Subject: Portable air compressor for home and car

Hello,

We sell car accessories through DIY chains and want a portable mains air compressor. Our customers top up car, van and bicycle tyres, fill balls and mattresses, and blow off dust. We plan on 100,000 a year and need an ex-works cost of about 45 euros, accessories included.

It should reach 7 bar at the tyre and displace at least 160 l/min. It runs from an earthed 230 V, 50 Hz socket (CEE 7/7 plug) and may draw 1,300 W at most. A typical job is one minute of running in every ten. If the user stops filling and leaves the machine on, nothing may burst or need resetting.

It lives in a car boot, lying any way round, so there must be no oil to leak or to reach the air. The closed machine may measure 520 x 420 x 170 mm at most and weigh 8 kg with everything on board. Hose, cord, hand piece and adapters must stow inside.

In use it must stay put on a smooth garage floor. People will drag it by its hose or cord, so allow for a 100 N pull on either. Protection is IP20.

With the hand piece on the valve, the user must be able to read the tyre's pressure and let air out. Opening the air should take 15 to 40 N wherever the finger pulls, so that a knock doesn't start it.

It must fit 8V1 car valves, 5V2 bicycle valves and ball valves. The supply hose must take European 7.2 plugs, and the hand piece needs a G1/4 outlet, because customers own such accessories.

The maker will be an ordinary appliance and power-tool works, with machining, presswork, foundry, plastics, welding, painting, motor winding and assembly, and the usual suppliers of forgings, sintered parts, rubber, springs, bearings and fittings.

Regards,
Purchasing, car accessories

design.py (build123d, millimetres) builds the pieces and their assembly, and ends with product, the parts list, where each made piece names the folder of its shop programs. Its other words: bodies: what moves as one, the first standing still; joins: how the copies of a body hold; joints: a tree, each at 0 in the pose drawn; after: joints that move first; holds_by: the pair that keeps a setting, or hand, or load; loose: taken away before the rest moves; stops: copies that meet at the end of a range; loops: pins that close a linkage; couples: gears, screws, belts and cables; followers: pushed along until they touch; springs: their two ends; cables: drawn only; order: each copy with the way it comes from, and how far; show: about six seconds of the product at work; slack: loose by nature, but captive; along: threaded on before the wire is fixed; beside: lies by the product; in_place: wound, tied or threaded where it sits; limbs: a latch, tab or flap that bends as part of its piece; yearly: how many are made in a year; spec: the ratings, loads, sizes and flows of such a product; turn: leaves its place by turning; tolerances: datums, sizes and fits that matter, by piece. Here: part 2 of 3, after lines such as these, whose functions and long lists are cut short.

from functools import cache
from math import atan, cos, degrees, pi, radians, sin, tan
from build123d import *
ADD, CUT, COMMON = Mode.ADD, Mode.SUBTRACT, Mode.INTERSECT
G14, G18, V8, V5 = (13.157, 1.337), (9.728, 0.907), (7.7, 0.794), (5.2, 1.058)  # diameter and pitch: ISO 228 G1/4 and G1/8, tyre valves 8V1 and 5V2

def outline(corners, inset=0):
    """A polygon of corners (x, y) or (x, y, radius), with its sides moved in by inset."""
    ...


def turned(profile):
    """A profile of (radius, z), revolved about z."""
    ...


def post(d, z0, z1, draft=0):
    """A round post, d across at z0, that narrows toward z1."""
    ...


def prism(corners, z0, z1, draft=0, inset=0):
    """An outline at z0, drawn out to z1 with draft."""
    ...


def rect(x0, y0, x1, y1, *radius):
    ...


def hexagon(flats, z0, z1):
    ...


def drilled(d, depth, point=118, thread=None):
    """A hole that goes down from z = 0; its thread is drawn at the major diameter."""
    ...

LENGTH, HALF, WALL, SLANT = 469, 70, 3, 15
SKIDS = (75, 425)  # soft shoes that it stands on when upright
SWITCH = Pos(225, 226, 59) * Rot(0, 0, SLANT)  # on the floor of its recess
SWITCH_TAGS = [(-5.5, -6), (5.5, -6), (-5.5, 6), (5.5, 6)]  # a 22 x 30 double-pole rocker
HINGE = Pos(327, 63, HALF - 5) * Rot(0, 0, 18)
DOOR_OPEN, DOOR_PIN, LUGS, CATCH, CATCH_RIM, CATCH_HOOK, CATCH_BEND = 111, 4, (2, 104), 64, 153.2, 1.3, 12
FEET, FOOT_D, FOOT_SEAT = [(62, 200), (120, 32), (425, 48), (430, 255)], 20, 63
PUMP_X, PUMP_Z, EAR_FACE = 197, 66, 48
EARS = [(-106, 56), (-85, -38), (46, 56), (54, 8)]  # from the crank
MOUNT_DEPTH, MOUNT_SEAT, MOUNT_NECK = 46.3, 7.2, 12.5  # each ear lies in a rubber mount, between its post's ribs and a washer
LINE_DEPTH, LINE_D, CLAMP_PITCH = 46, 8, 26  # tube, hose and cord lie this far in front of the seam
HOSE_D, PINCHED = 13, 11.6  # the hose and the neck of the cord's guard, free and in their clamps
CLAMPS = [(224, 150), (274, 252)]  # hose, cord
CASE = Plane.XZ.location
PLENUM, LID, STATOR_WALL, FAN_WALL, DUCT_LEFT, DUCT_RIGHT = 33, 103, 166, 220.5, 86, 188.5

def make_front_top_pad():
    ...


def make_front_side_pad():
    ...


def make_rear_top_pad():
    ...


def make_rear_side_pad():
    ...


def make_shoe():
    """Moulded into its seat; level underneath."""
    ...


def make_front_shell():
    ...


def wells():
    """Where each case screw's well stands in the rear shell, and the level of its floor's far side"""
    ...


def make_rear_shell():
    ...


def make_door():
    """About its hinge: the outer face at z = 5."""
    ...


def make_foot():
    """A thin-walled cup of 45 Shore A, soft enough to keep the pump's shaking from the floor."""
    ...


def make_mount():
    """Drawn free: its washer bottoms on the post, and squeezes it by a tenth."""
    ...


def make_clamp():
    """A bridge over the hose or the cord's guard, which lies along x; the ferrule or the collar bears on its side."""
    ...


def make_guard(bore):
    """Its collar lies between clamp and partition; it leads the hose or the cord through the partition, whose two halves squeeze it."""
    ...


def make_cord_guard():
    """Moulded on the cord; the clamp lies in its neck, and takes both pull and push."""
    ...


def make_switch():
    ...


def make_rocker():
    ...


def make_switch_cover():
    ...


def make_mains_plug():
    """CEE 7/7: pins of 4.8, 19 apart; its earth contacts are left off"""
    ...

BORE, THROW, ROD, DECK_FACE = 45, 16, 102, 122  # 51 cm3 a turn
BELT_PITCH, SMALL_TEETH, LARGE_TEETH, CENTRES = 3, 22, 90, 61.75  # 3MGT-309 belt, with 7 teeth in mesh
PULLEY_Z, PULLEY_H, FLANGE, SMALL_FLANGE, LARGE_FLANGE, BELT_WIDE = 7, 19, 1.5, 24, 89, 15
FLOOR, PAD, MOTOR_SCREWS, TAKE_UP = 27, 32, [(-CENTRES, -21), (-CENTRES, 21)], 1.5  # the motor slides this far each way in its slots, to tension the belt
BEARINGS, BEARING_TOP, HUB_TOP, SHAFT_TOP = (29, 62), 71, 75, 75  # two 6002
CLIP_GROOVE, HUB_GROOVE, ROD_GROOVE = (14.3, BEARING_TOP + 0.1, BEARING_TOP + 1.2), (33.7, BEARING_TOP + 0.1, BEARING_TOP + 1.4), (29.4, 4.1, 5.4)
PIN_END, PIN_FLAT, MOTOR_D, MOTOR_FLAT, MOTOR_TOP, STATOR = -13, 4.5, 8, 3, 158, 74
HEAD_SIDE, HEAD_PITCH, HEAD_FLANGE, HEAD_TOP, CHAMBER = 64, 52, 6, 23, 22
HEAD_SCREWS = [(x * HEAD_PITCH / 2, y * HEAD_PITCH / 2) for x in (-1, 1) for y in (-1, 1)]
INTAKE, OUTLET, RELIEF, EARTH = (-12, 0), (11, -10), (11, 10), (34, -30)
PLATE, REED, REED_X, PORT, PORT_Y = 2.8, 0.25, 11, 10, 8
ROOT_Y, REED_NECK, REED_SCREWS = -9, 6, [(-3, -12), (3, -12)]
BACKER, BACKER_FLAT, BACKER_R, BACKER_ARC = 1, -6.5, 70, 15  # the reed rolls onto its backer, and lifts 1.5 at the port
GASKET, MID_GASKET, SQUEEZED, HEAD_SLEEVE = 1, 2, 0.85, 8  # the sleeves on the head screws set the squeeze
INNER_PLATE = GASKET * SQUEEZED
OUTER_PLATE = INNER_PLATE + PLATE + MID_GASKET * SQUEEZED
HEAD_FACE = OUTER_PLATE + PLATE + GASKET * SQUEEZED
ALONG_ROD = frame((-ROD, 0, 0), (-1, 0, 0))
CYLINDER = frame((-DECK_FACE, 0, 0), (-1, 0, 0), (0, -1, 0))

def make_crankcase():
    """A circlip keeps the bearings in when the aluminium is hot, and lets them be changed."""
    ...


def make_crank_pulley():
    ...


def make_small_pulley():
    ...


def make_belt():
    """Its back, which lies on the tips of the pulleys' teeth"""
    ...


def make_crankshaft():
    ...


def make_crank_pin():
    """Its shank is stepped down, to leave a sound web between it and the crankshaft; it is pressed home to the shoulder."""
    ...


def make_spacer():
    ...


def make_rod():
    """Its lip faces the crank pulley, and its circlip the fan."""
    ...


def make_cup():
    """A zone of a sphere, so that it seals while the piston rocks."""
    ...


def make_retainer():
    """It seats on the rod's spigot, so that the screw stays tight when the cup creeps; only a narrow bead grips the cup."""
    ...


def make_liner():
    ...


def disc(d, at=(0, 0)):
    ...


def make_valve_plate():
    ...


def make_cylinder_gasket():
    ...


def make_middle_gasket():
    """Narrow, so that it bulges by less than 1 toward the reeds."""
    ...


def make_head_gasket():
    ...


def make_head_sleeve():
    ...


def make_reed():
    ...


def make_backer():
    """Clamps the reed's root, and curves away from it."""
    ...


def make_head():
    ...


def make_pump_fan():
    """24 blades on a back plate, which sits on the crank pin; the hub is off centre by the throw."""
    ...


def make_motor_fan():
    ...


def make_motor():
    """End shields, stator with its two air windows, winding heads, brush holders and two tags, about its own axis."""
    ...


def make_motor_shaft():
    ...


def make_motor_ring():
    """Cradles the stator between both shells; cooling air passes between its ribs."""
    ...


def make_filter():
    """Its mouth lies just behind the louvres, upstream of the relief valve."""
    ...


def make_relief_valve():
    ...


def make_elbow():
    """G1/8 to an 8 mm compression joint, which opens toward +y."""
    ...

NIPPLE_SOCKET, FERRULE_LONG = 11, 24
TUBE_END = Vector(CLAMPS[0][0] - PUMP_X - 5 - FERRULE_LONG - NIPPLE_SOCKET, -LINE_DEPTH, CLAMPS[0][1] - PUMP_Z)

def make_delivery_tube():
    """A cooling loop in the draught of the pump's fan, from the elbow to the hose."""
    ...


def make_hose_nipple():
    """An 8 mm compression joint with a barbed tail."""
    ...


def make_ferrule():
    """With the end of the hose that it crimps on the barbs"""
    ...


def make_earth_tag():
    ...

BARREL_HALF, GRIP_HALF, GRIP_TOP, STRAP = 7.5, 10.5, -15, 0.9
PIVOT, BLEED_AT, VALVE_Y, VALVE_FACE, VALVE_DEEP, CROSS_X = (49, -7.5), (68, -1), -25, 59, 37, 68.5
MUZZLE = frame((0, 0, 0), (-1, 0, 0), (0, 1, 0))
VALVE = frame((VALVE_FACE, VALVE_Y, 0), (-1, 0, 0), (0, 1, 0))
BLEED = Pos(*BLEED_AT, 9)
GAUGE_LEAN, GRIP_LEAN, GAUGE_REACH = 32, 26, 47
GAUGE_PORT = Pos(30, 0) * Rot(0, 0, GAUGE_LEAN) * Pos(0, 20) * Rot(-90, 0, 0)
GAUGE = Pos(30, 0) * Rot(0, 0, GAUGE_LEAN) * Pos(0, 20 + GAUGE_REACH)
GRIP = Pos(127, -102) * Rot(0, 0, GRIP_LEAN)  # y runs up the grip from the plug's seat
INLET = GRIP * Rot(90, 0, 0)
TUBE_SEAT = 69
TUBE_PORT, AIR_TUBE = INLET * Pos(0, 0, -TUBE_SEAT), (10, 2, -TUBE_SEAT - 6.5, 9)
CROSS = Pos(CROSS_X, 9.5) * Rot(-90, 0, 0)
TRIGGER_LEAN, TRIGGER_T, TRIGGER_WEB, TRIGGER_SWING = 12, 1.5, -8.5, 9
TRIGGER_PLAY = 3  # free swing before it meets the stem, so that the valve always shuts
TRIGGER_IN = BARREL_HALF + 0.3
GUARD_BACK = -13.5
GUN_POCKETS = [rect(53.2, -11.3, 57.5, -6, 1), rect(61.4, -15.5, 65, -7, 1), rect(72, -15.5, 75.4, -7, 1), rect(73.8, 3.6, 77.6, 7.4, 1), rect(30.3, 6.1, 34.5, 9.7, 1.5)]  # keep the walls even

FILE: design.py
# Drilled holes: where, drill, depth to its shoulder, point, thread (diameter, pitch, depth)
GUN_HOLES = [(MUZZLE, 14.5, 2.5, 118, None), (MUZZLE, 11.8, 13.2, 118, (*G14, 11)), (TUBE_PORT, 9, 8.5, 118, (10, 1, 7)), (TUBE_PORT, 5, 14, 118, None), (GAUGE_PORT, 8.8, 11, 118, (*G18, 9)), (GAUGE_PORT, 3, 18, 118, None),
             (Pos(*PIVOT, 9), 4.1, 20, 118, None), (VALVE, 11, 12, 118, (12, 1, 8)), (VALVE, 10, 27, 118, None), (BLEED, 9, 11.5, 118, (10, 1, 8)), (CROSS, 3.3, 31, 118, (4, 0.7, 5))]


def in_grip(x, y, *radius):
    return (*list((GRIP * Pos(x, y)).position)[:2], *radius)

def rounded_slab(corners, half, radius):
    with BuildPart(mode=Mode.PRIVATE) as p:
        add(prism(corners, 0, half, 1.5))
        fillet(p.faces().sort_by(Axis.Z)[-1].edges(), radius)
    return p.part


def grip_cores():
    """Hollows that open toward the barrel and toward the plug"""
    upper = [(-5.4, 3), (5.4, 3), (6, TUBE_SEAT), (7.2, TUBE_SEAT), (7.4, 78), (16.5, 84.5), (17.5, 140), (-32.5, 140), (-31.5, 91.8), (-7.4, 80.1), (-7.2, TUBE_SEAT), (-6, TUBE_SEAT)]
    lower = [(-43.5, -60), (-8.2, -60), (-8.2, 0), (-9.6, 78.6), (-16.6, 82), (-16.9, 73), (-29.4, 5)]
    return [GRIP * (prism(plan, -9, 9) & Plane.YZ.location * prism([(y0, -w0), (y1, -w1), (y1, w1), (y0, w0)], -50, 50))
            for plan, y0, w0, y1, w1 in ((upper, 3, 7.4, 140, 8.8), (lower, -60, 8.5, 82, 7))]


def make_gun_grip():
    """A sleeve over the valve housing and the air tube; the inlet plug draws it tight."""
    grip = [(VALVE_FACE, GRIP_TOP), (108, GRIP_TOP), (101, -30, 9), in_grip(9, 62), in_grip(10, 6), in_grip(-32, 5), (76, -39, 14), (VALVE_FACE, -35)]
    band = [(VALVE_FACE, GRIP_TOP), (103, GRIP_TOP), (94, -21.5, 2), (VALVE_FACE, -21.5)]
    strap = [(106, GRIP_TOP), (111.5, GRIP_TOP), (102.5, -30, 9), in_grip(10.3, 62), in_grip(11.3, 0), in_grip(-11, 0), (90, -31, 6)]
    with BuildPart() as p:
        add(rounded_slab(strap, GRIP_HALF + STRAP, 1.2))
        add([GRIP * prism(rect(2, y, 14, y + 2.2), 0, 13, -2) for y in [13 + 4.8 * k for k in range(12)]], mode=CUT)
        add([rounded_slab(grip, GRIP_HALF, 4), rounded_slab(band, GRIP_HALF + STRAP - 0.2, 1.2)])
        mirror(about=Plane.XY)
        add([*grip_cores(), INLET * post(AIR_TUBE[0] + 0.3, 0, -4)], mode=CUT)
    return p.part


def barrel_cores():
    """The muzzle's core also forms the lead-in for the O-ring of hose or nozzle"""
    return [MUZZLE * turned([(0, 0), (7.55, 0), (7.2, -1), (5.6, -1), (5.3, -12), (4.4, -14), (3, -66), (0, -66)]), VALVE * post(9.7, 0, -VALVE_DEEP, 0.7)]


def port_cores():
    """As much of the two slanting ports as a slide along y can form."""
    return [port * post(8.4, 0, -deep) & Pos(port.position) * Rot(turn, 0, 0) * post(d, 3, -14, 2) for port, deep, turn, d in ((GAUGE_PORT, 10, -90, 7), (TUBE_PORT, 8.5, 90, 7.4))]


def gun_casting():
    tail, under = VALVE_FACE + VALVE_DEEP + 2.5, GRIP_TOP + 0.2
    barrel = [(10, -9.5), (42, -9.5), (45, -13.5), (VALVE_FACE + 0.3, -13.5), (VALVE_FACE + 0.3, VALVE_Y), (tail - 0.3, VALVE_Y), (tail - 0.3, under), (105, under), (105, -8),
              (88, 9.5), (37, 9.5), (26, 20.5), (15, 9.5), (10, 9.5)]
    with BuildPart(mode=Mode.PRIVATE) as p:
        add(rounded_slab(barrel, BARREL_HALF, 2))
        add(rounded_slab([(26, -8), (32, -8), (31, -16.3, 2), (26, -16.3, 2)], 6, 1))  # keeps the finger off the trigger's top
        add(prism([(81, 5.5, 1.5), (86.5, 5.5, 1.5), (100, -8, 1.5), (99, -12, 1.5), (77, -12, 1.5)], 0, 9, -2), mode=CUT)
        add(Pos(PIVOT) * post(3.1, 0, 9, -3), mode=CUT)
        mirror(about=Plane.XY)
        add([MUZZLE * turned([(0, 0), (9.7, 0), (9.7, -13), (7, -19), (0, -19)]), GAUGE_PORT * post(15, -14, 0), BLEED * post(15.6, 0, -6, -2)])
        add([VALVE * turned([(0, 0), (8, 0), (8, VALVE_FACE - tail, 2), (0, VALVE_FACE - tail)]), TUBE_PORT * post(14, 0, -14)])
        add([prism(pocket, -BARREL_HALF - 0.1, 3.5, 2.5) for pocket in GUN_POCKETS], mode=CUT)
        add([*barrel_cores(), *port_cores(), BLEED * post(8.6, 0, -11, 2)], mode=CUT)
    return p.part


def make_gun_body():
    with BuildPart() as p:
        add(gun_casting())
        for at, *hole in GUN_HOLES:
            add(at * drilled(*hole), mode=CUT)
    return p.part


TRIGGER_TOP = (-9.52 - PIVOT[1] + TRIGGER_WEB * sin(radians(TRIGGER_LEAN + TRIGGER_PLAY))) / cos(radians(TRIGGER_LEAN + TRIGGER_PLAY))  # the web's edge stops under the barrel
TRIGGER_FOLD = TRIGGER_WEB + 2 * TRIGGER_T
TRIGGER_CHEEK = [(TRIGGER_FOLD, TRIGGER_TOP), (TRIGGER_FOLD, 7, 5.5), (7, 7, 6.9), (7, -5, 6), (-0.5, -9, 5), (-3.1, -21), (TRIGGER_FOLD, -21)]  # (x, y) about the rivet
TRIGGER_TIP = (-22.5, 2, 55, 1)  # y at which the tip curls forward, inner radius, angle, straight end


def make_trigger():
    t, (y, r, angle, end) = TRIGGER_T, TRIGGER_TIP
    x, top, out = TRIGGER_WEB, TRIGGER_TOP, TRIGGER_IN + TRIGGER_T
    with BuildPart() as p:
        with BuildSketch(Plane.XZ.offset(-top)):
            add(outline([(TRIGGER_FOLD, -out), (x, -out, 2 * t - 0.01), (x, out, 2 * t - 0.01), (TRIGGER_FOLD, out)]))
            add(outline([(TRIGGER_FOLD, t - out), (x + t, t - out, t - 0.01), (x + t, out - t, t - 0.01), (TRIGGER_FOLD, out - t)]), mode=CUT)
        extrude(amount=top + 21)
        add([prism(TRIGGER_CHEEK, side * TRIGGER_IN, side * out) for side in (-1, 1)])
        Hole(2.1)
        wide = TRIGGER_IN - t - 1.2
        add(prism(rect(x, y, x + t, -21), -wide, wide))
        with BuildSketch(Plane.XZ.offset(-y)):
            add(outline(rect(x, -wide, x + t, wide)))
        revolve(axis=Axis((x - r, y, 0), (0, 0, -1)), revolution_arc=angle)
        add(Pos(x - r, y) * Rot(0, 0, -angle) * prism(rect(r, -end, r + t, 0), -wide, wide))
    return p.part


# The valve is a cartridge: the stem's O-ring seats on the gland's inner end. z points out of the body
GLAND_HEX, GLAND_END, STEM_D, STEM_TRAVEL = 14, -19, 4, 2.8
GLAND_NOSE = [(3.5, 6), (4, 5.5), (4, 4)]
GLAND_TAIL = [(4.6, GLAND_END), (4.95, GLAND_END + 0.6), (4.95, -7.4), (6, -6.4), (6, 0)]
GLAND_GROOVES = [(7.6, -17, -15), (8.5, -12.5, -6.5), (10.4, -2, 0)]  # O-ring, air, thread relief: diameter, from, to
GLAND_SEAL, GLAND_PORT = (6.4, 0, 2), CROSS_X - VALVE_FACE
STEM_SEAT = GLAND_END - 1.7
STEM_TIP = VALVE_FACE - PIVOT[0] - (TRIGGER_WEB + TRIGGER_T) / cos(radians(TRIGGER_LEAN)) + (PIVOT[1] - VALVE_Y - 1) * tan(radians(TRIGGER_LEAN))
VALVE_STEM = [(0, STEM_TRAVEL - VALVE_DEEP), (2, STEM_TRAVEL - VALVE_DEEP), (2, STEM_SEAT - 2), (4.2, STEM_SEAT - 2), (4.2, STEM_SEAT), (2.6, STEM_SEAT),
              (2.6, GLAND_END + 0.5), (2, GLAND_END + 1), (2, STEM_TIP - 1), (1, STEM_TIP), (0, STEM_TIP)]
VALVE_GROOVE = (4.2, STEM_SEAT, GLAND_END)  # takes the O-ring off its seat with the stem


def ring_cut(d, z0, z1):
    return turned(rect(d / 2, z0, 12, z1))


def solid_of(*ends):
    return [turned([(0, end[0][1]), *end, (0, end[-1][1])]) for end in ends]


def hex_fitting(flats, nose, tail, grooves):
    """Turned from hexagon bar: nose and tail each run from their tip to the hexagon."""
    with BuildPart(mode=Mode.PRIVATE) as p:
        add([hexagon(flats, tail[-1][1], nose[-1][1]), *solid_of(nose, tail)])
        for groove in grooves:
            add(ring_cut(*groove), mode=CUT)
    return p.part


def make_valve_gland():
    with BuildPart() as p:
        add(hex_fitting(GLAND_HEX, GLAND_NOSE, GLAND_TAIL, GLAND_GROOVES))
        add([post(STEM_D + 0.1, GLAND_END, 6), post(*GLAND_SEAL), Pos(0, 0, GLAND_END) * Rot(180, 0, 0) * drilled(5.5, 12)], mode=CUT)
        add(Pos(0, 0, -GLAND_PORT) * Rot(0, 90, 0) * post(3, -6, 6), mode=CUT)
    return p.part


def make_valve_stem():
    return turned(VALVE_STEM) - ring_cut(*VALVE_GROOVE)


BLEED_END = -6.5
BLEED_NOSE, BLEED_TAIL, BLEED_RELIEF = [(6.2, 9), (6.7, 8.5), (6.7, 4)], [(4.3, BLEED_END), (5, BLEED_END + 0.7), (5, 0)], (8.5, -1.6, 0)
BLEED_POCKET, BLEED_TRAVEL, BUTTON_Z, BLEED_SEAT = (10.3, 1.5), 1.5, 7.5, BLEED_END - 1.3
BLEED_BORE, BLEED_VENT = 4.1, Pos(0, GLAND_HEX / 2, 2) * Rot(-90, 0, 0)
BLEED_STEM = [(0, BLEED_SEAT - 1.5), (3.2, BLEED_SEAT - 1.5), (3.2, BLEED_SEAT), (1.9, BLEED_SEAT), (1.9, BLEED_END + 0.4), (1.5, BLEED_END + 0.7), (1.5, 12.5), (1.2, 13), (0, 13)]
BLEED_GROOVE, BLEED_KNURL = (3.1, BLEED_SEAT, BLEED_END), (BUTTON_Z + 0.5, 12.5)  # for the O-ring; for the button


def make_bleed_gland():
    with BuildPart() as p:
        add(hex_fitting(GLAND_HEX, BLEED_NOSE, BLEED_TAIL, [BLEED_RELIEF]))
        add([post(BLEED_BORE, BLEED_END, 9), post(*BLEED_POCKET, 9), BLEED_VENT * drilled(2.4, 6)], mode=CUT)
    return p.part


def make_bleed_stem():
    return turned(BLEED_STEM) - ring_cut(*BLEED_GROOVE)


def make_bleed_button():
    shoulder = 9 + BLEED_TRAVEL
    return turned([(1.46, BUTTON_Z), (4.7, BUTTON_Z), (4.8, shoulder), (5.6, shoulder), (5.5, 15, 1), (0, 15), (0, 13), (1.46, 13)])


def coil(outer, wire, length):
    """The room that a compression spring takes as fitted"""
    return turned(rect(outer / 2 - wire, 0, outer / 2, length))


VALVE_SPRING, BLEED_SPRING = (8, 0.9, STEM_SEAT - 2 + VALVE_DEEP), (7.5, 0.7, BUTTON_Z - BLEED_POCKET[1])


def make_valve_spring():
    return coil(*VALVE_SPRING)


def make_bleed_spring():
    return coil(*BLEED_SPRING)


# Gauge of 63 mm with a G1/8 stem, which points to -y
def make_gauge():
    with BuildPart() as p:
        add(turned([(0, -10.5), (31.5, -10.5), (31.5, 17), (30, 18.5), (27.5, 18.5), (27.5, 16.5), (29, 16.5), (29, 10), (0, 10)]))
        with Locations(Rot(90, 0, 0)):
            add([prism(rect(-6, -6, 6, 6), 28, GAUGE_REACH), post(G18[0], GAUGE_REACH, GAUGE_REACH + 8)])
            add(post(3, 20, GAUGE_REACH + 8), mode=CUT)
        add(post(2.1, 4, 10), mode=CUT)
    return p.part


def make_dial():
    with BuildPart() as p:
        add(turned(rect(1.5, 10, 29, 11)))
        for rim, count, long, arc in ((24, 13, 5, 270), (24, 61, 2.4, 270), (17.5, 18, 2.4, 264)):  # bar outside, psi inside
            with PolarLocations(rim - long / 2, count, 225 - arc, arc, endpoint=True):
                add(prism(rect(-long / 2, -0.3, long / 2, 0.3), 10.6, 11), mode=CUT)
    return p.part


def make_pointer():
    with BuildPart() as p:
        add([post(2, 4, 12), post(5, 12, 13), Rot(0, 0, 225) * prism([(-13, -1.6), (23, -0.3), (23, 0.3), (-13, 1.6)], 12, 12.6)])
    return p.part


def make_gauge_window():
    return post(58, 15, 16.5)


GUARD_TEETH = 32


def make_gauge_guard():
    with BuildPart() as p:
        add(turned([(30.8, GUARD_BACK), (35, GUARD_BACK), (35, 19.5, 1.5), (30.2, 19.5), (30.8, 17.2)]))
        with PolarLocations(0, GUARD_TEETH - 3, 2 * 360 / GUARD_TEETH - 90, 360 - 3 * 360 / GUARD_TEETH):
            add(prism([(33, -1.9), (40, -1.3), (40, 1.3), (33, 1.9)], GUARD_BACK, 21) & turned([(33, GUARD_BACK), (39.8, GUARD_BACK), (39.8, 17.5), (36, 21), (33, 21)]))
        add(prism(rect(-8.5, -42, 8.5, -25), GUARD_BACK, 8.5), mode=CUT)
    return p.part


G14_TAIL, G14_RELIEF = [(5.7, -9), (G14[0] / 2, -8), (G14[0] / 2, 0)], (11, -2.5, 0)
PLUG_NOSE = [(4.5, 27), (5, 26.5), (5, 21.8), (6, 20.3), (6, 19), (4.75, 17.5), (4.75, 15.5), (6, 14), (6, 5)]  # European 7.2 coupling profile
PLUG_BORE, PLUG_THREAD, FITTING_HEX = 7.2, (9, 12, 118, (10, 1, 10.5)), 15


def make_inlet_plug():
    with BuildPart() as p:
        add([hexagon(FITTING_HEX, 0, PLUG_NOSE[-1][1]), *solid_of(PLUG_NOSE)])
        add([post(PLUG_BORE, 0, 27), Rot(180, 0, 0) * drilled(*PLUG_THREAD)], mode=CUT)
    return p.part


def crimped(z0, z1):
    """A hose ferrule with six flats."""
    return post(14, z0, z0 + 3) + hexagon(12, z0 + 3, z1 - 3) + post(14, z1 - 3, z1)


def make_hose_tail():
    with BuildPart() as p:
        add([post(G14[0], -10, 0), hexagon(FITTING_HEX, 0, 5), post(9, 5, 7), crimped(7, 24)])
        add([post(5, -10, 24), ring_cut(*G14_RELIEF)], mode=CUT)
    return p.part


def make_coupler():
    with BuildPart() as p:
        add([hexagon(19, 0, 4), turned([(0, 4), (11.7, 4), (11.7, 14), (10.8, 16), (10.8, 18), (11.7, 20), (11.7, 29), (10, 31), (0, 31)]), hexagon(19, 31, 43), post(9, 43, 45), crimped(45, 61)])
        add(post(12.2, 0, 22), mode=CUT)
        with PolarLocations(11.7, 48):  # the sleeve's knurl
            add([prism([(-0.4, 0), (0.1, -0.5), (0.1, 0.5)], z, z + 8) for z in (5, 20.5)], mode=CUT)
    return p.part


CHUCK_PIVOT = Pos(0, -11.5, 13) * Rot(0, 90, 0)


def make_chuck():
    """Clips on an 8V1 valve; z runs from its mouth to the hose."""
    with BuildPart() as p:
        add([turned([(4.1, 0), (7.5, 0), (8, 1), (8, 22), (6, 25), (0, 25), (0, 3), (1, 3), (1, 8), (4.1, 8)]), hexagon(13, 25, 29), post(9, 29, 31), crimped(31, 47)])
        add([prism(rect(-2.5, -13.5, 2.5, -7), 10, 16), CHUCK_PIVOT * post(2, -4.5, 4.5)])
    return p.part


def make_chuck_lever():
    side = [(-8.5, 0), (-8.5, 13), (-10, 18, 2), (-15, 21, 4), (-18.5, 33, 20), (-24, 44), (-25.2, 43.3), (-20.5, 32, 20), (-18.5, 18, 30), (-12, 0, 2)]
    with BuildPart() as p:
        add(Plane.YZ.location * prism(side, -4.5, 4.5))
        add([prism(rect(-2.6, -14.5, 2.6, -7), 9, 17), CHUCK_PIVOT * post(2.1, -5, 5)], mode=CUT)
    return p.part


# ---- Adapters: z runs from the tail, which the gun or the chuck takes, to the tip ----
NOZZLE_NOSE, NOZZLE_TUBE, NOZZLE_SEAT = [(3.7, 48), (3.7, 19), (5.6, 7), (5.6, 6)], (6, 1, 36, 118), 6.1  # tube: diameter, wall, from, to
NOZZLE_TIP = [(2.5, NOZZLE_TUBE[3]), (NOZZLE_TUBE[0] / 2, NOZZLE_TUBE[3] - 8)]
BICYCLE_CAP = [(8.3, 19), (9.5, 17.8), (9.5, 0)]
BICYCLE_GROOVES, BICYCLE_SEAL = [(17.6, 3, 4.5), (17.6, 8, 9.5)], (10, 11.5, 14.7)  # seals on a 6 mm Presta stem
BICYCLE_THREAD = (4.2, 23, 118, (*V5, 15))  # screws onto the valve's 5V2 cap thread, with room for its tip
V8_TAIL, V8_RELIEF = [(3.2, -10), (V8[0] / 2, -9.3), (V8[0] / 2, 0)], (6.5, -2, 0)
TAPER_NOSE = [(2.3, 27), (2.7, 26.5), (5, 7), (6, 7), (6.5, 6.5), (6.5, 0)]
NEEDLE_BASE, NEEDLE_TUBE, NEEDLE_SEAT = [(1.8, 23), (V8[0] / 2, 19), (V8[0] / 2, 0)], (2, 0.4, 17, 50), 2.05


def make_nozzle_base():
    with BuildPart() as p:
        add(hex_fitting(FITTING_HEX, NOZZLE_NOSE, G14_TAIL, [G14_RELIEF]))
        add([post(5, -9, 48), post(NOZZLE_SEAT, NOZZLE_TUBE[2], 48)], mode=CUT)
    return p.part


def tube(d, wall, z0, z1):
    return turned(rect(d / 2 - wall, z0, d / 2, z1))


def make_air_tube():
    return tube(*AIR_TUBE)


def make_nozzle_tube():
    return tube(*NOZZLE_TUBE) & solid_of([*NOZZLE_TIP, (NOZZLE_TUBE[0] / 2, 0)])[0]


def make_bicycle_adapter():
    with BuildPart() as p:
        add(solid_of(BICYCLE_CAP, V8_TAIL))
        add([ring_cut(*g) for g in (*BICYCLE_GROOVES, V8_RELIEF)], mode=CUT)
        add([post(3, -10, 19), *[Pos(0, 0, 19) * drilled(*hole) for hole in ((8, 2), (6.3, 8.5), BICYCLE_THREAD)], post(*BICYCLE_SEAL)], mode=CUT)
    return p.part


def make_taper_adapter():
    with BuildPart() as p:
        add(solid_of(TAPER_NOSE, V8_TAIL))
        add([ring_cut(*V8_RELIEF), post(3, -10, 27), Pos(0, 0, -10) * Rot(180, 0, 0) * drilled(4, 20)], mode=CUT)
    return p.part


def make_needle_base():
    with BuildPart() as p:
        add(solid_of(NEEDLE_BASE))
        add([post(NEEDLE_SEAT, 0, 23), Rot(180, 0, 0) * drilled(4, 14)], mode=CUT)
    return p.part


NEEDLE_NOSE, NEEDLE_EYE = 0.35, (Pos(1, 0, NEEDLE_TUBE[3] - 4) * Rot(0, 90, 0), 0.8, 1)


def make_needle():
    """Its tip is rounded. A side hole passes air if the end is blocked"""
    place, d, deep = NEEDLE_EYE
    with BuildPart() as p:
        add(tube(*NEEDLE_TUBE))
        fillet(p.faces().sort_by(Axis.Z)[-1].outer_wire().edges(), NEEDLE_NOSE)
        add(place * post(d, -deep, 0), mode=CUT)
    return p.part


# ---- Standard parts ----
def screw(d, long, head, high, crown=1):
    return turned([(0, -long), (d / 2 - 0.5, -long), (d / 2, 0.6 - long), (d / 2, 0), (head / 2, 0), (head / 2, high, crown), (0, high)])


def ring(bore, outside, high):
    return turned(rect(bore / 2, 0, outside / 2, high))


def o_ring(bore, cord):
    return Solid.make_torus((bore + cord) / 2, cord / 2)


def e_clip(groove, outside, thick):
    return ring(groove, outside, thick) - prism(rect(0, -0.42 * groove, outside, 0.42 * groove), 0, thick)

def circlip(groove, thick, back, lug, eye, gap):
    """As it sits in its groove. Back and lugs stand outward on a shaft, and inward (negative) in a bore; the eyes take circlip pliers."""
    reach, y = gap / 2 + abs(lug), (gap + abs(lug)) / 2
    inner, outer = sorted([disc(groove), disc(groove + 1.5 * back, (-back / 4, 0))], key=lambda face: face.area)
    with BuildPart(mode=Mode.PRIVATE) as p:
        extrude(outer - inner, thick)
        add(ring(*sorted([groove, groove + 2 * lug]), thick) & prism(rect(0, -reach, groove, reach), 0, thick))
        add(prism(rect(0, -gap / 2, groove, gap / 2), 0, thick), mode=CUT)
        with Locations(((((groove + lug) / 2) ** 2 - y ** 2) ** 0.5, 0)), GridLocations(0, 2 * y, 1, 2):
            Hole(eye / 2)
    return p.part


# ---- Places ----
PUMP = Pos(PUMP_X, 0, PUMP_Z)
MOTOR = PUMP * Pos(-CENTRES, 0, 0)
BIG_END = PUMP * Pos(THROW, 0, 0)
PISTON = BIG_END * ALONG_ROD
DECK_AT = PUMP * CYLINDER
PLATES = [DECK_AT * Pos(0, 0, INNER_PLATE), DECK_AT * Pos(0, 0, OUTER_PLATE + PLATE) * Rot(0, 180, 0)]
REEDS = [place * Pos(REED_X, 0, PLATE) for place in PLATES]
HEAD = DECK_AT * Pos(0, 0, HEAD_FACE)
BACKWARD = Rot(180, 0, 0)
DOOR_AT = CASE * HINGE * Rot(DOOR_OPEN, 0, 0)
GUN = DOOR_AT * Pos(63.5, 76, -22.6) * Rot(0, 0, 43) * Rot(181, 5.5, 0)
TRIGGER = GUN * Pos(PIVOT) * Rot(0, 0, -TRIGGER_LEAN)
PLUG = Pos(373, -24, 58) * Rot(0, -20, 0)
COUPLER = Pos(257, -91, 0)
NIPPLE = PUMP * Pos(TUBE_END) * Pos(NIPPLE_SOCKET, 0) * Rot(0, 90, 0)
EARS_AT = [PUMP * Pos(x, -MOUNT_DEPTH, z) * Rot(-90, 0, 0) for x, z in EARS]
CLAMPS_AT = [CASE * Pos(x, y, LINE_DEPTH) * BACKWARD for x, y in CLAMPS]
HOSE_GUARD, CORD_GUARD = (place * Rot(0, 90, 0) for place in CLAMPS_AT)

FEET_AT = [CASE * Pos(x, y, -FOOT_SEAT) * BACKWARD for x, y in FEET]
SHOES_AT = [CASE * Pos(x, 0) * Rot(0, turn, 0) for turn in (0, 180) for x in SKIDS]  # two in the front shell, two in the rear


def lying(x, y, heading, high, low):
    tilt = atan((high[0] - low[0]) / (low[1] - high[1]))
    return Pos(x, y, high[0] * cos(tilt) + high[1] * sin(tilt)) * Rot(0, 0, heading) * Rot(0, 90 + degrees(tilt), 0)


CHUCK = lying(34, -144, 30, (8, 1), (8, 22))
NOZZLE = lying(165, -142, -120, (FITTING_HEX / 2, 6), (3, NOZZLE_TUBE[3])) * Rot(0, 0, 30)
BICYCLE = lying(147, -135, -146, (9.5, 0), (9.5, 17))
TAPER = lying(182, -154, -110, (6.5, 6.5), (2.7, 26.5))
NEEDLE = lying(197, -149, -85, (V8[0] / 2, 0), (V8[0] / 2, 19))


def at(place, *point):
    return list((place * Pos(*point or (0, 0, 0))).position)


def way(place, *direction):
    return list(Vector(at(place, *direction or (0, 0, 1))) - place.position)


if __name__ == "__main__":
    tapping, plate, reed, clamp, foot = screw(4.2, 16, 8, 3.4), make_valve_plate(), make_reed(), make_clamp(), make_foot()
    assembly = Compound(children=[
        CASE * make_front_shell(),  # Front shell-1
        CASE * make_rear_shell(),  # Rear shell-1
        CASE * make_front_top_pad(),  # Front top pad-1
        CASE * make_front_side_pad(),  # Front side pad-1
        CASE * make_rear_top_pad(),  # Rear top pad-1
        CASE * make_rear_side_pad(),  # Rear side pad-1
        *[place * make_shoe() for place in SHOES_AT],  # Shoe
        DOOR_AT * make_door(),  # Door-1
        *[CASE * Pos(*xy, -z - WALL) * BACKWARD * tapping for xy, z in wells()],  # Case screw
        *[place * foot for place in FEET_AT],  # Foot
        *[place * Pos(0, 0, 4) * tapping for place in FEET_AT],  # Foot screw
        CASE * SWITCH * make_switch(),  # Switch-1
        CASE * SWITCH * make_rocker(),  # Rocker-1
        CASE * SWITCH * make_switch_cover(),  # Switch cover-1
        *[place * clamp for place in CLAMPS_AT],  # Clamp
        *[place * Pos(0, side * CLAMP_PITCH / 2, 3.5) * tapping for place in CLAMPS_AT for side in (-1, 1)],  # Clamp screw
        *[place * make_mount() for place in EARS_AT],  # Rubber mount
        *[place * Pos(0, 0, MOUNT_SEAT) * ring(4.3, 15, 1.25) for place in EARS_AT],  # Mount washer
        *[place * Pos(0, 0, MOUNT_SEAT + 1.25) * tapping for place in EARS_AT],  # Mount screw
        PLUG * make_mains_plug(),  # Mains plug-1
        CORD_GUARD * make_cord_guard(),  # Cord guard-1
        HOSE_GUARD * make_guard(HOSE_D),  # Hose guard-1
        PUMP * make_crankcase(),  # Crankcase-1
        *[PUMP * Pos(0, 0, z) * ring(20.7, 32, 9) for z in BEARINGS],  # Main bearing outer
        *[PUMP * Pos(0, 0, z) * ring(15, 20.4, 9) for z in BEARINGS],  # Main bearing inner
        PUMP * make_spacer(),  # Spacer-1
        PUMP * make_crankshaft(),  # Crankshaft-1
        PUMP * Pos(0, 0, CLIP_GROOVE[1]) * Rot(0, 0, 180) * circlip(CLIP_GROOVE[0], 1, 2.2, 3.6, 1.7, 2),  # Crank clip-1
        PUMP * Pos(0, 0, HUB_GROOVE[1]) * circlip(HUB_GROOVE[0], 1.2, -3.2, -5.4, 2.5, 7),  # Hub circlip-1
        PUMP * Pos(0, 0, PULLEY_Z) * make_crank_pulley(),  # Crank pulley-1
        BIG_END * make_crank_pin(),  # Crank pin-1
        MOTOR * make_motor(),  # Motor-1
        MOTOR * make_motor_shaft(),  # Motor shaft-1
        MOTOR * Pos(0, 0, STATOR_WALL - PUMP_Z) * make_motor_ring(),  # Motor ring-1
        *[PUMP * Pos(*xy, FLOOR - 1) * ring(5.3, 10, 1) for xy in MOTOR_SCREWS],  # Motor washer
        *[PUMP * Pos(*xy, FLOOR - 1) * BACKWARD * screw(5, 16, 8.5, 5) for xy in MOTOR_SCREWS],  # Motor screw
        MOTOR * Pos(0, 0, PULLEY_Z) * make_small_pulley(),  # Small pulley-1
        MOTOR * Pos(0, 0, MOTOR_TOP) * make_motor_fan(),  # Motor fan-1
        MOTOR * Pos(0, 0, MOTOR_TOP + 12.03) * e_clip(6, 12, 0.7),  # Motor clip-1
        PUMP * Pos(0, 0, PULLEY_Z + 2) * make_belt(),  # Belt-1
        BIG_END * Pos(0, 0, -4) * ring(12, 17.1, 8),  # Rod bearing inner-1
        BIG_END * Pos(0, 0, -4) * ring(17.4, 28, 8),  # Rod bearing outer-1
        BIG_END * BACKWARD * make_rod(),  # Piston rod-1
        BIG_END * BACKWARD * Pos(0, 0, ROD_GROOVE[1]) * circlip(ROD_GROOVE[0], 1.2, -2.9, -4.8, 2, 6),  # Rod circlip-1
        PISTON * make_cup(),  # Cup seal-1
        PISTON * make_retainer(),  # Retainer-1
        PISTON * Pos(0, 0, 3.3) * turned([(0, -16), (2.5, -16), (2.5, -3.1), (5.6, 0), (0, 0)]),  # Retainer screw-1
        PUMP * make_pump_fan(),  # Pump fan-1
        BIG_END * Pos(0, 0, PIN_END - 2.5) * BACKWARD * ring(5.3, 10, 1),  # Fan washer-1
        BIG_END * Pos(0, 0, PIN_END - 3.5) * BACKWARD * screw(5, 12, 8.5, 5),  # Fan screw-1
        DECK_AT * make_liner(),  # Liner-1
        DECK_AT * Pos(0, 0, (INNER_PLATE - GASKET) / 2) * make_cylinder_gasket(),  # Cylinder gasket-1
        *[place * plate for place in PLATES],  # Valve plate
        *[place * reed for place in REEDS],  # Reed
        *[place * Pos(0, 0, REED) * make_backer() for place in REEDS],  # Reed backer
        *[place * Pos(*xy, REED + BACKER) * screw(2.5, 4, 4.7, 1.4, 1.2) for place in REEDS for xy in REED_SCREWS],  # Reed screw
        DECK_AT * Pos(0, 0, OUTER_PLATE - MID_GASKET * (1 + SQUEEZED) / 2) * make_middle_gasket(),  # Middle gasket-1
        HEAD * Pos(0, 0, -GASKET * (1 + SQUEEZED) / 2) * make_head_gasket(),  # Head gasket-1
        HEAD * make_head(),  # Head-1
        *[DECK_AT * Pos(xy) * make_head_sleeve() for xy in HEAD_SCREWS],  # Head sleeve
        *[HEAD * Pos(*xy, HEAD_FLANGE) * ring(5.3, 10, 1) for xy in HEAD_SCREWS],  # Head washer
        *[HEAD * Pos(*xy, HEAD_FLANGE + 1) * screw(5, 25, 8.5, 5) for xy in HEAD_SCREWS],  # Head screw
        HEAD * Pos(*INTAKE, HEAD_TOP) * make_filter(),  # Intake filter-1
        HEAD * Pos(*RELIEF, HEAD_TOP) * make_relief_valve(),  # Relief valve-1
        HEAD * Pos(*OUTLET, HEAD_TOP) * Rot(0, 0, -90) * make_elbow(),  # Elbow-1
        PUMP * make_delivery_tube(),  # Delivery tube-1
        NIPPLE * make_hose_nipple(),  # Hose nipple-1
        NIPPLE * make_ferrule(),  # Hose ferrule-1
        PUMP * Pos(*EARTH, 35) * make_earth_tag(),  # Earth tag-1
        PUMP * Pos(*EARTH, 35.8) * ring(4.3, 8, 0.5),  # Earth washer-1
        PUMP * Pos(*EARTH, 36.3) * screw(4, 8, 8, 3.1),  # Earth screw-1
        COUPLER * make_coupler(),  # Coupler-1
        GUN * make_gun_body(),  # Gun body-1
        GUN * INLET * make_air_tube(),  # Air tube-1
        GUN * make_gun_grip(),  # Gun grip-1
        TRIGGER * make_trigger(),  # Trigger-1
        TRIGGER * Pos(0, 0, 9.5) * turned([(0, -21.4), (3.5, -21.4, 2.3), (3.5, -19), (2, -19), (2, 0), (3.5, 0), (3.5, 2.4, 2.3), (0, 2.4)]),  # Trigger rivet-1
        GUN * VALVE * make_valve_gland(),  # Valve gland-1
        GUN * VALVE * make_valve_stem(),  # Valve stem-1
        GUN * VALVE * Pos(0, 0, -VALVE_DEEP) * make_valve_spring(),  # Valve spring-1
        GUN * VALVE * Pos(0, 0, STEM_SEAT + 0.9) * o_ring(4, 2),  # Seat ring-1
        GUN * VALVE * Pos(0, 0, 1) * o_ring(4, 1.5),  # Stem ring-1
        GUN * VALVE * Pos(0, 0, -16) * o_ring(7.5, 1.5),  # Gland ring-1
        GUN * CROSS * post(4, -4, 0),  # Passage plug-1
        GUN * BLEED * make_bleed_gland(),  # Bleed gland-1
        GUN * BLEED * make_bleed_stem(),  # Bleed stem-1
        GUN * BLEED * Pos(0, 0, BLEED_SEAT + 0.65) * o_ring(3, 1.5),  # Bleed ring-1
        GUN * BLEED * Pos(0, 0, BLEED_POCKET[1]) * make_bleed_spring(),  # Bleed spring-1
        GUN * BLEED * make_bleed_button(),  # Bleed button-1
        GUN * GAUGE * make_gauge(),  # Gauge-1
        GUN * GAUGE * make_dial(),  # Gauge dial-1
        GUN * GAUGE * make_pointer(),  # Gauge pointer-1
        GUN * GAUGE * make_gauge_window(),  # Gauge window-1
        GUN * GAUGE * make_gauge_guard(),  # Gauge guard-1
        GUN * INLET * make_inlet_plug(),  # Inlet plug-1
        GUN * MUZZLE * make_hose_tail(),  # Hose tail-1
        GUN * MUZZLE * Pos(0, 0, -1.25) * o_ring(11, 2),  # Tail ring-1
        CHUCK * make_chuck(),  # Chuck-1
        CHUCK * make_chuck_lever(),  # Chuck lever-1
        NOZZLE * make_nozzle_base(),  # Nozzle base-1
        NOZZLE * make_nozzle_tube(),  # Nozzle tube-1
        NOZZLE * Pos(0, 0, -1.25) * o_ring(11, 2),  # Nozzle ring-1
        BICYCLE * make_bicycle_adapter(),  # Bicycle adapter-1
        BICYCLE * Pos(0, 0, 13.1) * o_ring(5, 2.5),  # Adapter ring-1
        TAPER * make_taper_adapter(),  # Taper adapter-1
        NEEDLE * make_needle_base(),  # Needle base-1
        NEEDLE * make_needle(),  # Ball needle-1
    ])


def made(material, finish, *names, **more):
    return {name: {"folder": name.lower().replace(" ", "_"), "material": material, "finish": finish, **more} for name in names}


def bought(what, *names, **more):
    return {name: {"bought": what, **more} for name in names}


def thread(size, z0, z1, male=True, place=Location()):
    return {"male": male, "d": size[0], "pitch": size[1], "from": at(place, 0, 0, z0), "to": at(place, 0, 0, z1)}


def copies(name, count):
    return [f"{name}-{k + 1}" for k in range(count)]


def ones(*names):
    return [f"{name}-1" for name in names]


def put(names, direction=None, travel=40):
    return {"put": names if isinstance(names, list) else [names], **({"from": direction, "travel": travel} if direction else {})}


def cable(d, finish, *through):
    return {"d": d, "finish": finish, "through": [list(p) if len(p) == 3 else ["frame", *p] for p in through]}


def loops(x, z, radius, depths):
    """Turns of a coil in the storage room, anticlockwise from the bottom."""
    return [([x + radius * sin(k * pi / 2), y, z - radius * cos(k * pi / 2)], [cos(k * pi / 2), 0, sin(k * pi / 2)]) for k, y in enumerate(depths)]


X, Y, Z, LEFT, FRONT, DOWN = [1, 0, 0], [0, 1, 0], [0, 0, 1], [-1, 0, 0], [0, -1, 0], [0, 0, -1]
CORD_END = at(CORD_GUARD, 0, 0, -9)
TAGS = [at(CASE * SWITCH, x, y, -29) for x, y in SWITCH_TAGS]
VALVE_OUT, BLEED_OUT = way(GUN * VALVE), way(GUN * BLEED)
BAR = 8
GREY, BLACK, NICKEL = "#66686c plastic", "#2c2c2e plastic", "nickel"

product = {
    "name": "Portable air compressor",
    "yearly": 100000,
    "pieces": {
        **made("PP", GREY, "Front shell", "Rear shell"),
        **made("TPE", "#5a5b5e plastic", "Front top pad", "Front side pad", "Rear top pad", "Rear side pad", "Shoe"),
        **made("PP", "#4a4b4e plastic", "Door"),
        **made("PA6-GF30", BLACK, "Clamp", "Pump fan", "Motor fan", "Gun grip"),
        **made("acetal (POM)", BLACK, "Bleed button"),
        **made("rubber NR", "black rubber", "Foot"),
        **made("rubber EPDM", "black rubber", "Gauge guard", "Motor ring"),
        **made("rubber FKM", "black rubber", "Cylinder gasket", "Middle gasket", "Head gasket"),  # drawn at their cut thickness, inside the squeezed gaps
        **made("aluminium A380", "aluminium", "Retainer", "Head", "Piston rod", "Crankcase"),
        **made("aluminium A380", "#303032 paint", "Gun body", threads=[thread(t[:2], 0, -t[2], False, place) for place, *_, t in GUN_HOLES if t]),
        **made("aluminium 6061-T6", "dark grey anodised aluminium", "Liner"),
        **made("sintered steel", "steel", "Crank pulley", "Small pulley"),  # copper steel FC-0208
        **made("alloy steel 42CrMo4", "steel", "Crankshaft", "Crank pin"),
        **made("mild steel S235", "blackened steel", "Spacer", "Head sleeve"),
        **made("steel DC01", "zinc steel", "Valve plate", "Reed backer"),
        **made("structural steel S355", "chrome", "Trigger"),
        **made("stainless spring steel 301", "stainless steel", "Reed", flexible=True),
        **made("stainless steel 304", "stainless steel", "Valve spring", "Bleed spring"),
        **made("PTFE", "black plastic", "Cup seal", flexible=True),  # filled with 25% carbon and graphite, to run dry
        **made("copper", "copper", "Delivery tube"),
        **made("brass C260", NICKEL, "Valve stem", "Bleed stem", "Nozzle tube", "Ball needle"),
        **made("brass C360", NICKEL, "Valve gland", threads=[thread((12, 1), -2, -6.5)]),
        **made("brass C360", "black paint", "Bleed gland", threads=[thread((10, 1), -1.6, BLEED_END)]),
        **made("brass C360", NICKEL, "Inlet plug", threads=[thread((10, 1), 0, PLUG_THREAD[3][2], False)]),
        **made("aluminium 6061-T6", "aluminium", "Air tube", threads=[thread((10, 1), z, z + side * 12) for z, side in zip(AIR_TUBE[2:], (1, -1))]),
        **made("brass C360", NICKEL, "Nozzle base", "Bicycle adapter", "Taper adapter", "Needle base"),
        **bought("TAPPING 4.2x16", "Case screw", "Foot screw", "Clamp screw", "Mount screw"),
        **bought("wide washer 4.3 x 15 x 1.25", "Mount washer", finish="zinc steel", material="steel", grams=1.6),
        **bought("anti-vibration grommet 18 x 16, EPDM 40 Shore A", "Rubber mount", finish="black rubber", material="rubber", grams=3),
        **bought("ISO7089 M5", "Fan washer", "Head washer", "Motor washer"),
        **bought("ISO4762 M5x12", "Fan screw"),
        **bought("ISO4762 M5x16", "Motor screw"),
        **bought("ISO4762 M5x25", "Head screw"),
        **bought("ISO10642 M5x16", "Retainer screw"),
        **bought("ISO7380 M2.5x4", "Reed screw"),
        **bought("ISO7045 M4x8", "Earth screw"),
        **bought("ISO4026 M4x4", "Passage plug"),
        **bought("RIVET 4x19", "Trigger rivet"),
        **bought("circlip DIN 471 15 x 1", "Crank clip", finish="blackened steel", material="spring steel", grams=0.7, flexible=True),
        **bought("circlip DIN 472 32 x 1.2", "Hub circlip", finish="blackened steel", material="spring steel", grams=2.2, flexible=True),
        **bought("circlip DIN 472 28 x 1.2", "Rod circlip", finish="blackened steel", material="spring steel", grams=1.8, flexible=True),
        **bought("DIN6799 6", "Motor clip"),

        **bought("BEARING 6002", "Main bearing outer", "Main bearing inner"),
        **bought("BEARING 6001", "Rod bearing outer", "Rod bearing inner"),
        **bought("ORING 4x2", "Seat ring"),
        **bought("ORING 4x1.5", "Stem ring"),
        **bought("ORING 7.5x1.5", "Gland ring"),
        **bought("ORING 3x1.5", "Bleed ring"),
        **bought("ORING 11x2", "Nozzle ring", "Tail ring"),
        **bought("ORING 5x2.5", "Adapter ring"),
        **bought(motor := "series motor 230 V 1100 W 14500 rpm with thermal cut-out and suppression capacitor", "Motor", finish="steel", material="steel", grams=2400,
                 threads=[thread((5, 0.8), PAD, PAD + 12, False, Pos(0, y)) for _, y in MOTOR_SCREWS]),
        **bought(motor, "Motor shaft", finish="steel", material="steel", grams=95),
        **bought("toothed belt 3MGT-309, 15 wide, glass cord", "Belt", finish="black rubber", material="rubber", grams=7),
        **bought(switch := "double-pole rocker switch 22 x 30, 250 V 16 A, with splash cover", "Switch", finish=BLACK, material="PA6", grams=12),
        **bought(switch, "Rocker", finish="#b9b9bc plastic", material="PC", grams=3),
        **bought(switch, "Switch cover", finish="clear", material="PVC", grams=2),
        **bought("mains plug CEE 7/7, 250 V 16 A, on its cord", "Mains plug", finish=BLACK, material="PVC", grams=45),
        **bought("cord guard 8 x 16 with collar and neck, moulded on the cord", "Cord guard", finish="black rubber", material="rubber", grams=10),
        **bought("hose guard 13 x 16 with collar, NBR for 120 C", "Hose guard", finish="black rubber", material="rubber NBR", grams=5),
        **bought("toothed lock washer DIN 6797 A4.3", "Earth washer", finish="zinc steel", material="steel", grams=0.1),
        **bought("ring terminal M4", "Earth tag", finish="tin", material="copper", grams=0.5),
        **bought("intake silencer G1/4", "Intake filter", finish=BLACK, material="PA6", grams=10, threads=[thread(G14, 0, -9)]),
        **bought("relief valve G1/8, 8 bar", "Relief valve", finish="brass", material="brass", grams=20, threads=[thread(G18, 0, -7)]),
        **bought("compression elbow G1/8 x 8", "Elbow", finish="brass", material="brass", grams=30, threads=[thread(G18, 0, -7)]),
        **bought(hose := "barbed nipple with 8 mm compression nut, crimped on EPDM hose 8 x 13, 150 C, 20 bar", "Hose nipple", finish="brass", material="brass", grams=20),
        **bought(hose, "Hose ferrule", finish="aluminium", material="aluminium", grams=5),
        **bought("crimped hose tail G1/4", "Hose tail", finish=NICKEL, material="brass", grams=25, threads=[thread(G14, -2.5, -10)]),
        **bought("quick coupler, European 7.2, with hose tail", "Coupler", finish=NICKEL, material="brass", grams=85),

        **bought(chuck := "clip-on tyre chuck 8V1 with hose tail", "Chuck", finish="chrome", material="brass", grams=35),
        **bought(chuck, "Chuck lever", finish="chrome", material="steel", grams=6),
        **bought(gauge := "pressure gauge 63 mm, 0 to 12 bar, G1/8", "Gauge", finish="chrome", material="steel", grams=85, threads=[thread(G18, GAUGE_REACH, GAUGE_REACH + 8, True, Rot(90, 0, 0))]),
        **bought(gauge, "Gauge dial", finish="white paint", material="aluminium", grams=5),
        **bought(gauge, "Gauge pointer", finish="black paint", material="aluminium", grams=0.2),
        **bought(gauge, "Gauge window", finish="clear", material="PC", grams=5),
    },
    "bodies": {
        "frame": ["Front shell-1"],
        "door": ["Door-1"],
        "plug": ["Mains plug-1"],
        "rocker": ["Rocker-1"],
        "lever": ["Chuck lever-1"],
        "rotor": ones("Motor shaft", "Small pulley", "Motor fan", "Motor clip"),
        "crank": ones("Crankshaft", "Crank pulley", "Crank pin", "Spacer", "Crank clip", "Rod bearing inner", "Pump fan", "Fan washer", "Fan screw") + copies("Main bearing inner", 2),
        "rod": ones("Piston rod", "Rod bearing outer", "Rod circlip", "Cup seal", "Retainer", "Retainer screw"),
        "gun": ones("Gun body", "Air tube", "Gun grip", "Trigger rivet", "Valve gland", "Valve spring", "Stem ring", "Gland ring", "Passage plug", "Bleed gland", "Bleed spring",
                    "Gauge", "Gauge dial", "Gauge window", "Gauge guard", "Inlet plug", "Hose tail", "Tail ring"),
        "trigger": ["Trigger-1"],
        "stem": ones("Valve stem", "Seat ring"),
        "bleed": ones("Bleed stem", "Bleed ring", "Bleed button"),
        "pointer": ["Gauge pointer-1"],
    },
    "joins": [
        ["Switch-1", "Front shell-1", "snap"],
        ["Door-1", "Front shell-1", "snap"],  # its hinge pins snap into their eyes and turn there
        ["Gauge window-1", "Gauge-1", "crimp"], ["Gauge dial-1", "Gauge-1", "press"],
        *[[f"{side} {pad} pad-1", f"{side} shell-1", "overmould"] for side in ("Front", "Rear") for pad in ("top", "side")],
        *[[name, f"{side} shell-1", "overmould"] for name, side in zip(copies("Shoe", 4), ("Front", "Front", "Rear", "Rear"))],
        *[[name, "Crankcase-1", "press"] for name in copies("Main bearing outer", 2)],
        ["Clamp-2", "Cord guard-1", "clamp"],
        *[[name, "Crankshaft-1", "press"] for name in copies("Main bearing inner", 2)],
        *[[f"{a}-1", f"{b}-1", how] for a, b, how in [
            ("Crankshaft", "Crank pulley", "press"), ("Crank pin", "Crank pulley", "press"), ("Rod bearing inner", "Crank pin", "press"), ("Rod bearing outer", "Piston rod", "press"),
            ("Crank clip", "Crankshaft", "snap"), ("Hub circlip", "Crankcase", "snap"), ("Rod circlip", "Piston rod", "snap"),
            ("Bleed button", "Bleed stem", "press"), ("Nozzle tube", "Nozzle base", "solder"), ("Ball needle", "Needle base", "solder"),
            ("Small pulley", "Motor shaft", "press"), ("Motor fan", "Motor shaft", "press"),
            ("Delivery tube", "Elbow", "crimp"), ("Hose nipple", "Delivery tube", "crimp"),  # a nut closes an olive on the tube
            ("Gauge guard", "Gauge", "press"), ("Motor ring", "Motor", "press"), ("Nozzle ring", "Nozzle base", "press"),  # rubber, stretched on by hand
            ("Adapter ring", "Bicycle adapter", "press")]],  # tucked into its groove by hand
        *[[*ones(a, b), "glue"] for a, b in [  # screwed in with anaerobic thread sealant
            ("Passage plug", "Gun body"), ("Air tube", "Gun body"), ("Inlet plug", "Air tube"), ("Gauge", "Gun body"), ("Bleed gland", "Gun body"), ("Valve gland", "Gun body"),
            ("Elbow", "Head"), ("Relief valve", "Head")]],
        *[[screw, part, "glue"] for screw, part in [  # screwed in with thread lock for 230 C
            ("Retainer screw-1", "Piston rod-1"), ("Fan screw-1", "Crank pin-1"), *zip(copies("Reed screw", 4), sorted(2 * copies("Valve plate", 2))),
            *[(name, "Crankcase-1") for name in copies("Head screw", 4)], *[(name, "Motor-1") for name in copies("Motor screw", 2)]]],
    ],
    "joints": [
        {"name": "door", "type": "hinge", "on": "frame", "moves": "door", "at": at(DOOR_AT), "axis": way(DOOR_AT, -1, 0, 0), "range": [0, DOOR_OPEN], "after": {"catch": CATCH_BEND}, "holds_by": "hand"},  # open at 0; shut, its catch holds it
        {"name": "plug", "type": "ball", "on": "frame", "moves": "plug", "at": at(PLUG, 0, 0, -50), "axis": way(PLUG), "slack": True},
        {"name": "switch", "type": "hinge", "on": "frame", "moves": "rocker", "at": at(CASE * SWITCH), "axis": way(CASE * SWITCH, 1, 0, 0), "range": [0, 28], "holds_by": ones("Rocker", "Switch")},
        {"name": "chuck", "type": "hinge", "on": "frame", "moves": "lever", "at": at(CHUCK * CHUCK_PIVOT), "axis": way(CHUCK, -1, 0, 0), "range": [0, 12], "holds_by": "hand"},  # a spring inside the chuck returns it
        {"name": "motor", "type": "hinge", "on": "frame", "moves": "rotor", "at": at(MOTOR), "axis": Z},
        {"name": "crank", "type": "hinge", "on": "frame", "moves": "crank", "at": at(PUMP), "axis": Z},
        {"name": "rod", "type": "hinge", "on": "crank", "moves": "rod", "at": at(BIG_END), "axis": Z},
        {"name": "gun", "type": "slide", "on": "frame", "moves": "gun", "at": at(GUN), "axis": way(GUN), "range": [0, 220], "loose": True},
        {"name": "trigger", "type": "hinge", "on": "gun", "moves": "trigger", "at": at(TRIGGER), "axis": way(GUN), "range": [-TRIGGER_PLAY, TRIGGER_SWING], "holds_by": "hand"},  # the valve spring returns it to 0
        {"name": "valve", "type": "slide", "on": "gun", "moves": "stem", "at": at(GUN * VALVE), "axis": way(GUN, 1, 0, 0), "range": [0, STEM_TRAVEL]},
        {"name": "bleed", "type": "slide", "on": "gun", "moves": "bleed", "at": at(GUN * BLEED), "axis": way(GUN, 0, 0, -1), "range": [0, BLEED_TRAVEL]},
        {"name": "pointer", "type": "hinge", "on": "gun", "moves": "pointer", "at": at(GUN * GAUGE), "axis": way(GUN, 0, 0, -1), "range": [0, 270], "holds_by": "load"},
    ],
    "stops": [
        {"joint": "door", "at": 0, "between": ones("Door", "Front shell")},
        {"joint": "door", "at": DOOR_OPEN, "between": ones("Door", "Front shell")},
        {"joint": "trigger", "at": -TRIGGER_PLAY, "between": ones("Trigger", "Gun body")},
        {"joint": "valve", "at": 0, "between": ones("Seat ring", "Valve gland")},
        {"joint": "valve", "at": STEM_TRAVEL, "between": ones("Valve stem", "Gun body")},
        {"joint": "bleed", "at": 0, "between": ones("Bleed ring", "Bleed gland")},
        {"joint": "bleed", "at": BLEED_TRAVEL, "between": ones("Bleed button", "Bleed gland")},
    ],
    "loops": [{"between": ["frame", "rod"], "type": "slot", "at": at(PISTON), "axis": Z, "along": X}],
    "couples": [{"follows": "crank", "drive": "motor", "between": ones("Crank pulley", "Small pulley"), "belt": "Belt-1"}],
    "followers": [{"joint": "valve", "between": ones("Valve stem", "Trigger"), "toward": -1}],
    "limbs": [
        {"name": "catch", "of": "Door-1", "box": [[CATCH - 11, 149, -11], [CATCH + 11, 161, 11]], "at": at(DOOR_AT, CATCH, 151, -11), "axis": way(DOOR_AT, 1, 0, 0), "range": [0, CATCH_BEND]},
        *[{"name": name, "of": f"Reed-{k}", "box": [[-8, -2, -1], [8, 16, 1]], "at": at(place, 0, -2, REED), "axis": way(place, 1, 0, 0), "range": [0, 7.3]}
          for k, name, place in zip((1, 2), ("outlet reed", "inlet reed"), REEDS)],  # the air lifts them, and they bend along their length
    ],
    "springs": [
        {"copy": "Valve spring-1", "from": ["gun", at(GUN * VALVE, 0, 0, -VALVE_DEEP)], "to": ["stem", at(GUN * VALVE, 0, 0, STEM_SEAT - 2)]},
        {"copy": "Bleed spring-1", "from": ["gun", at(GUN * BLEED, 0, 0, BLEED_POCKET[1])], "to": ["bleed", at(GUN * BLEED, 0, 0, BUTTON_Z)]},
    ],
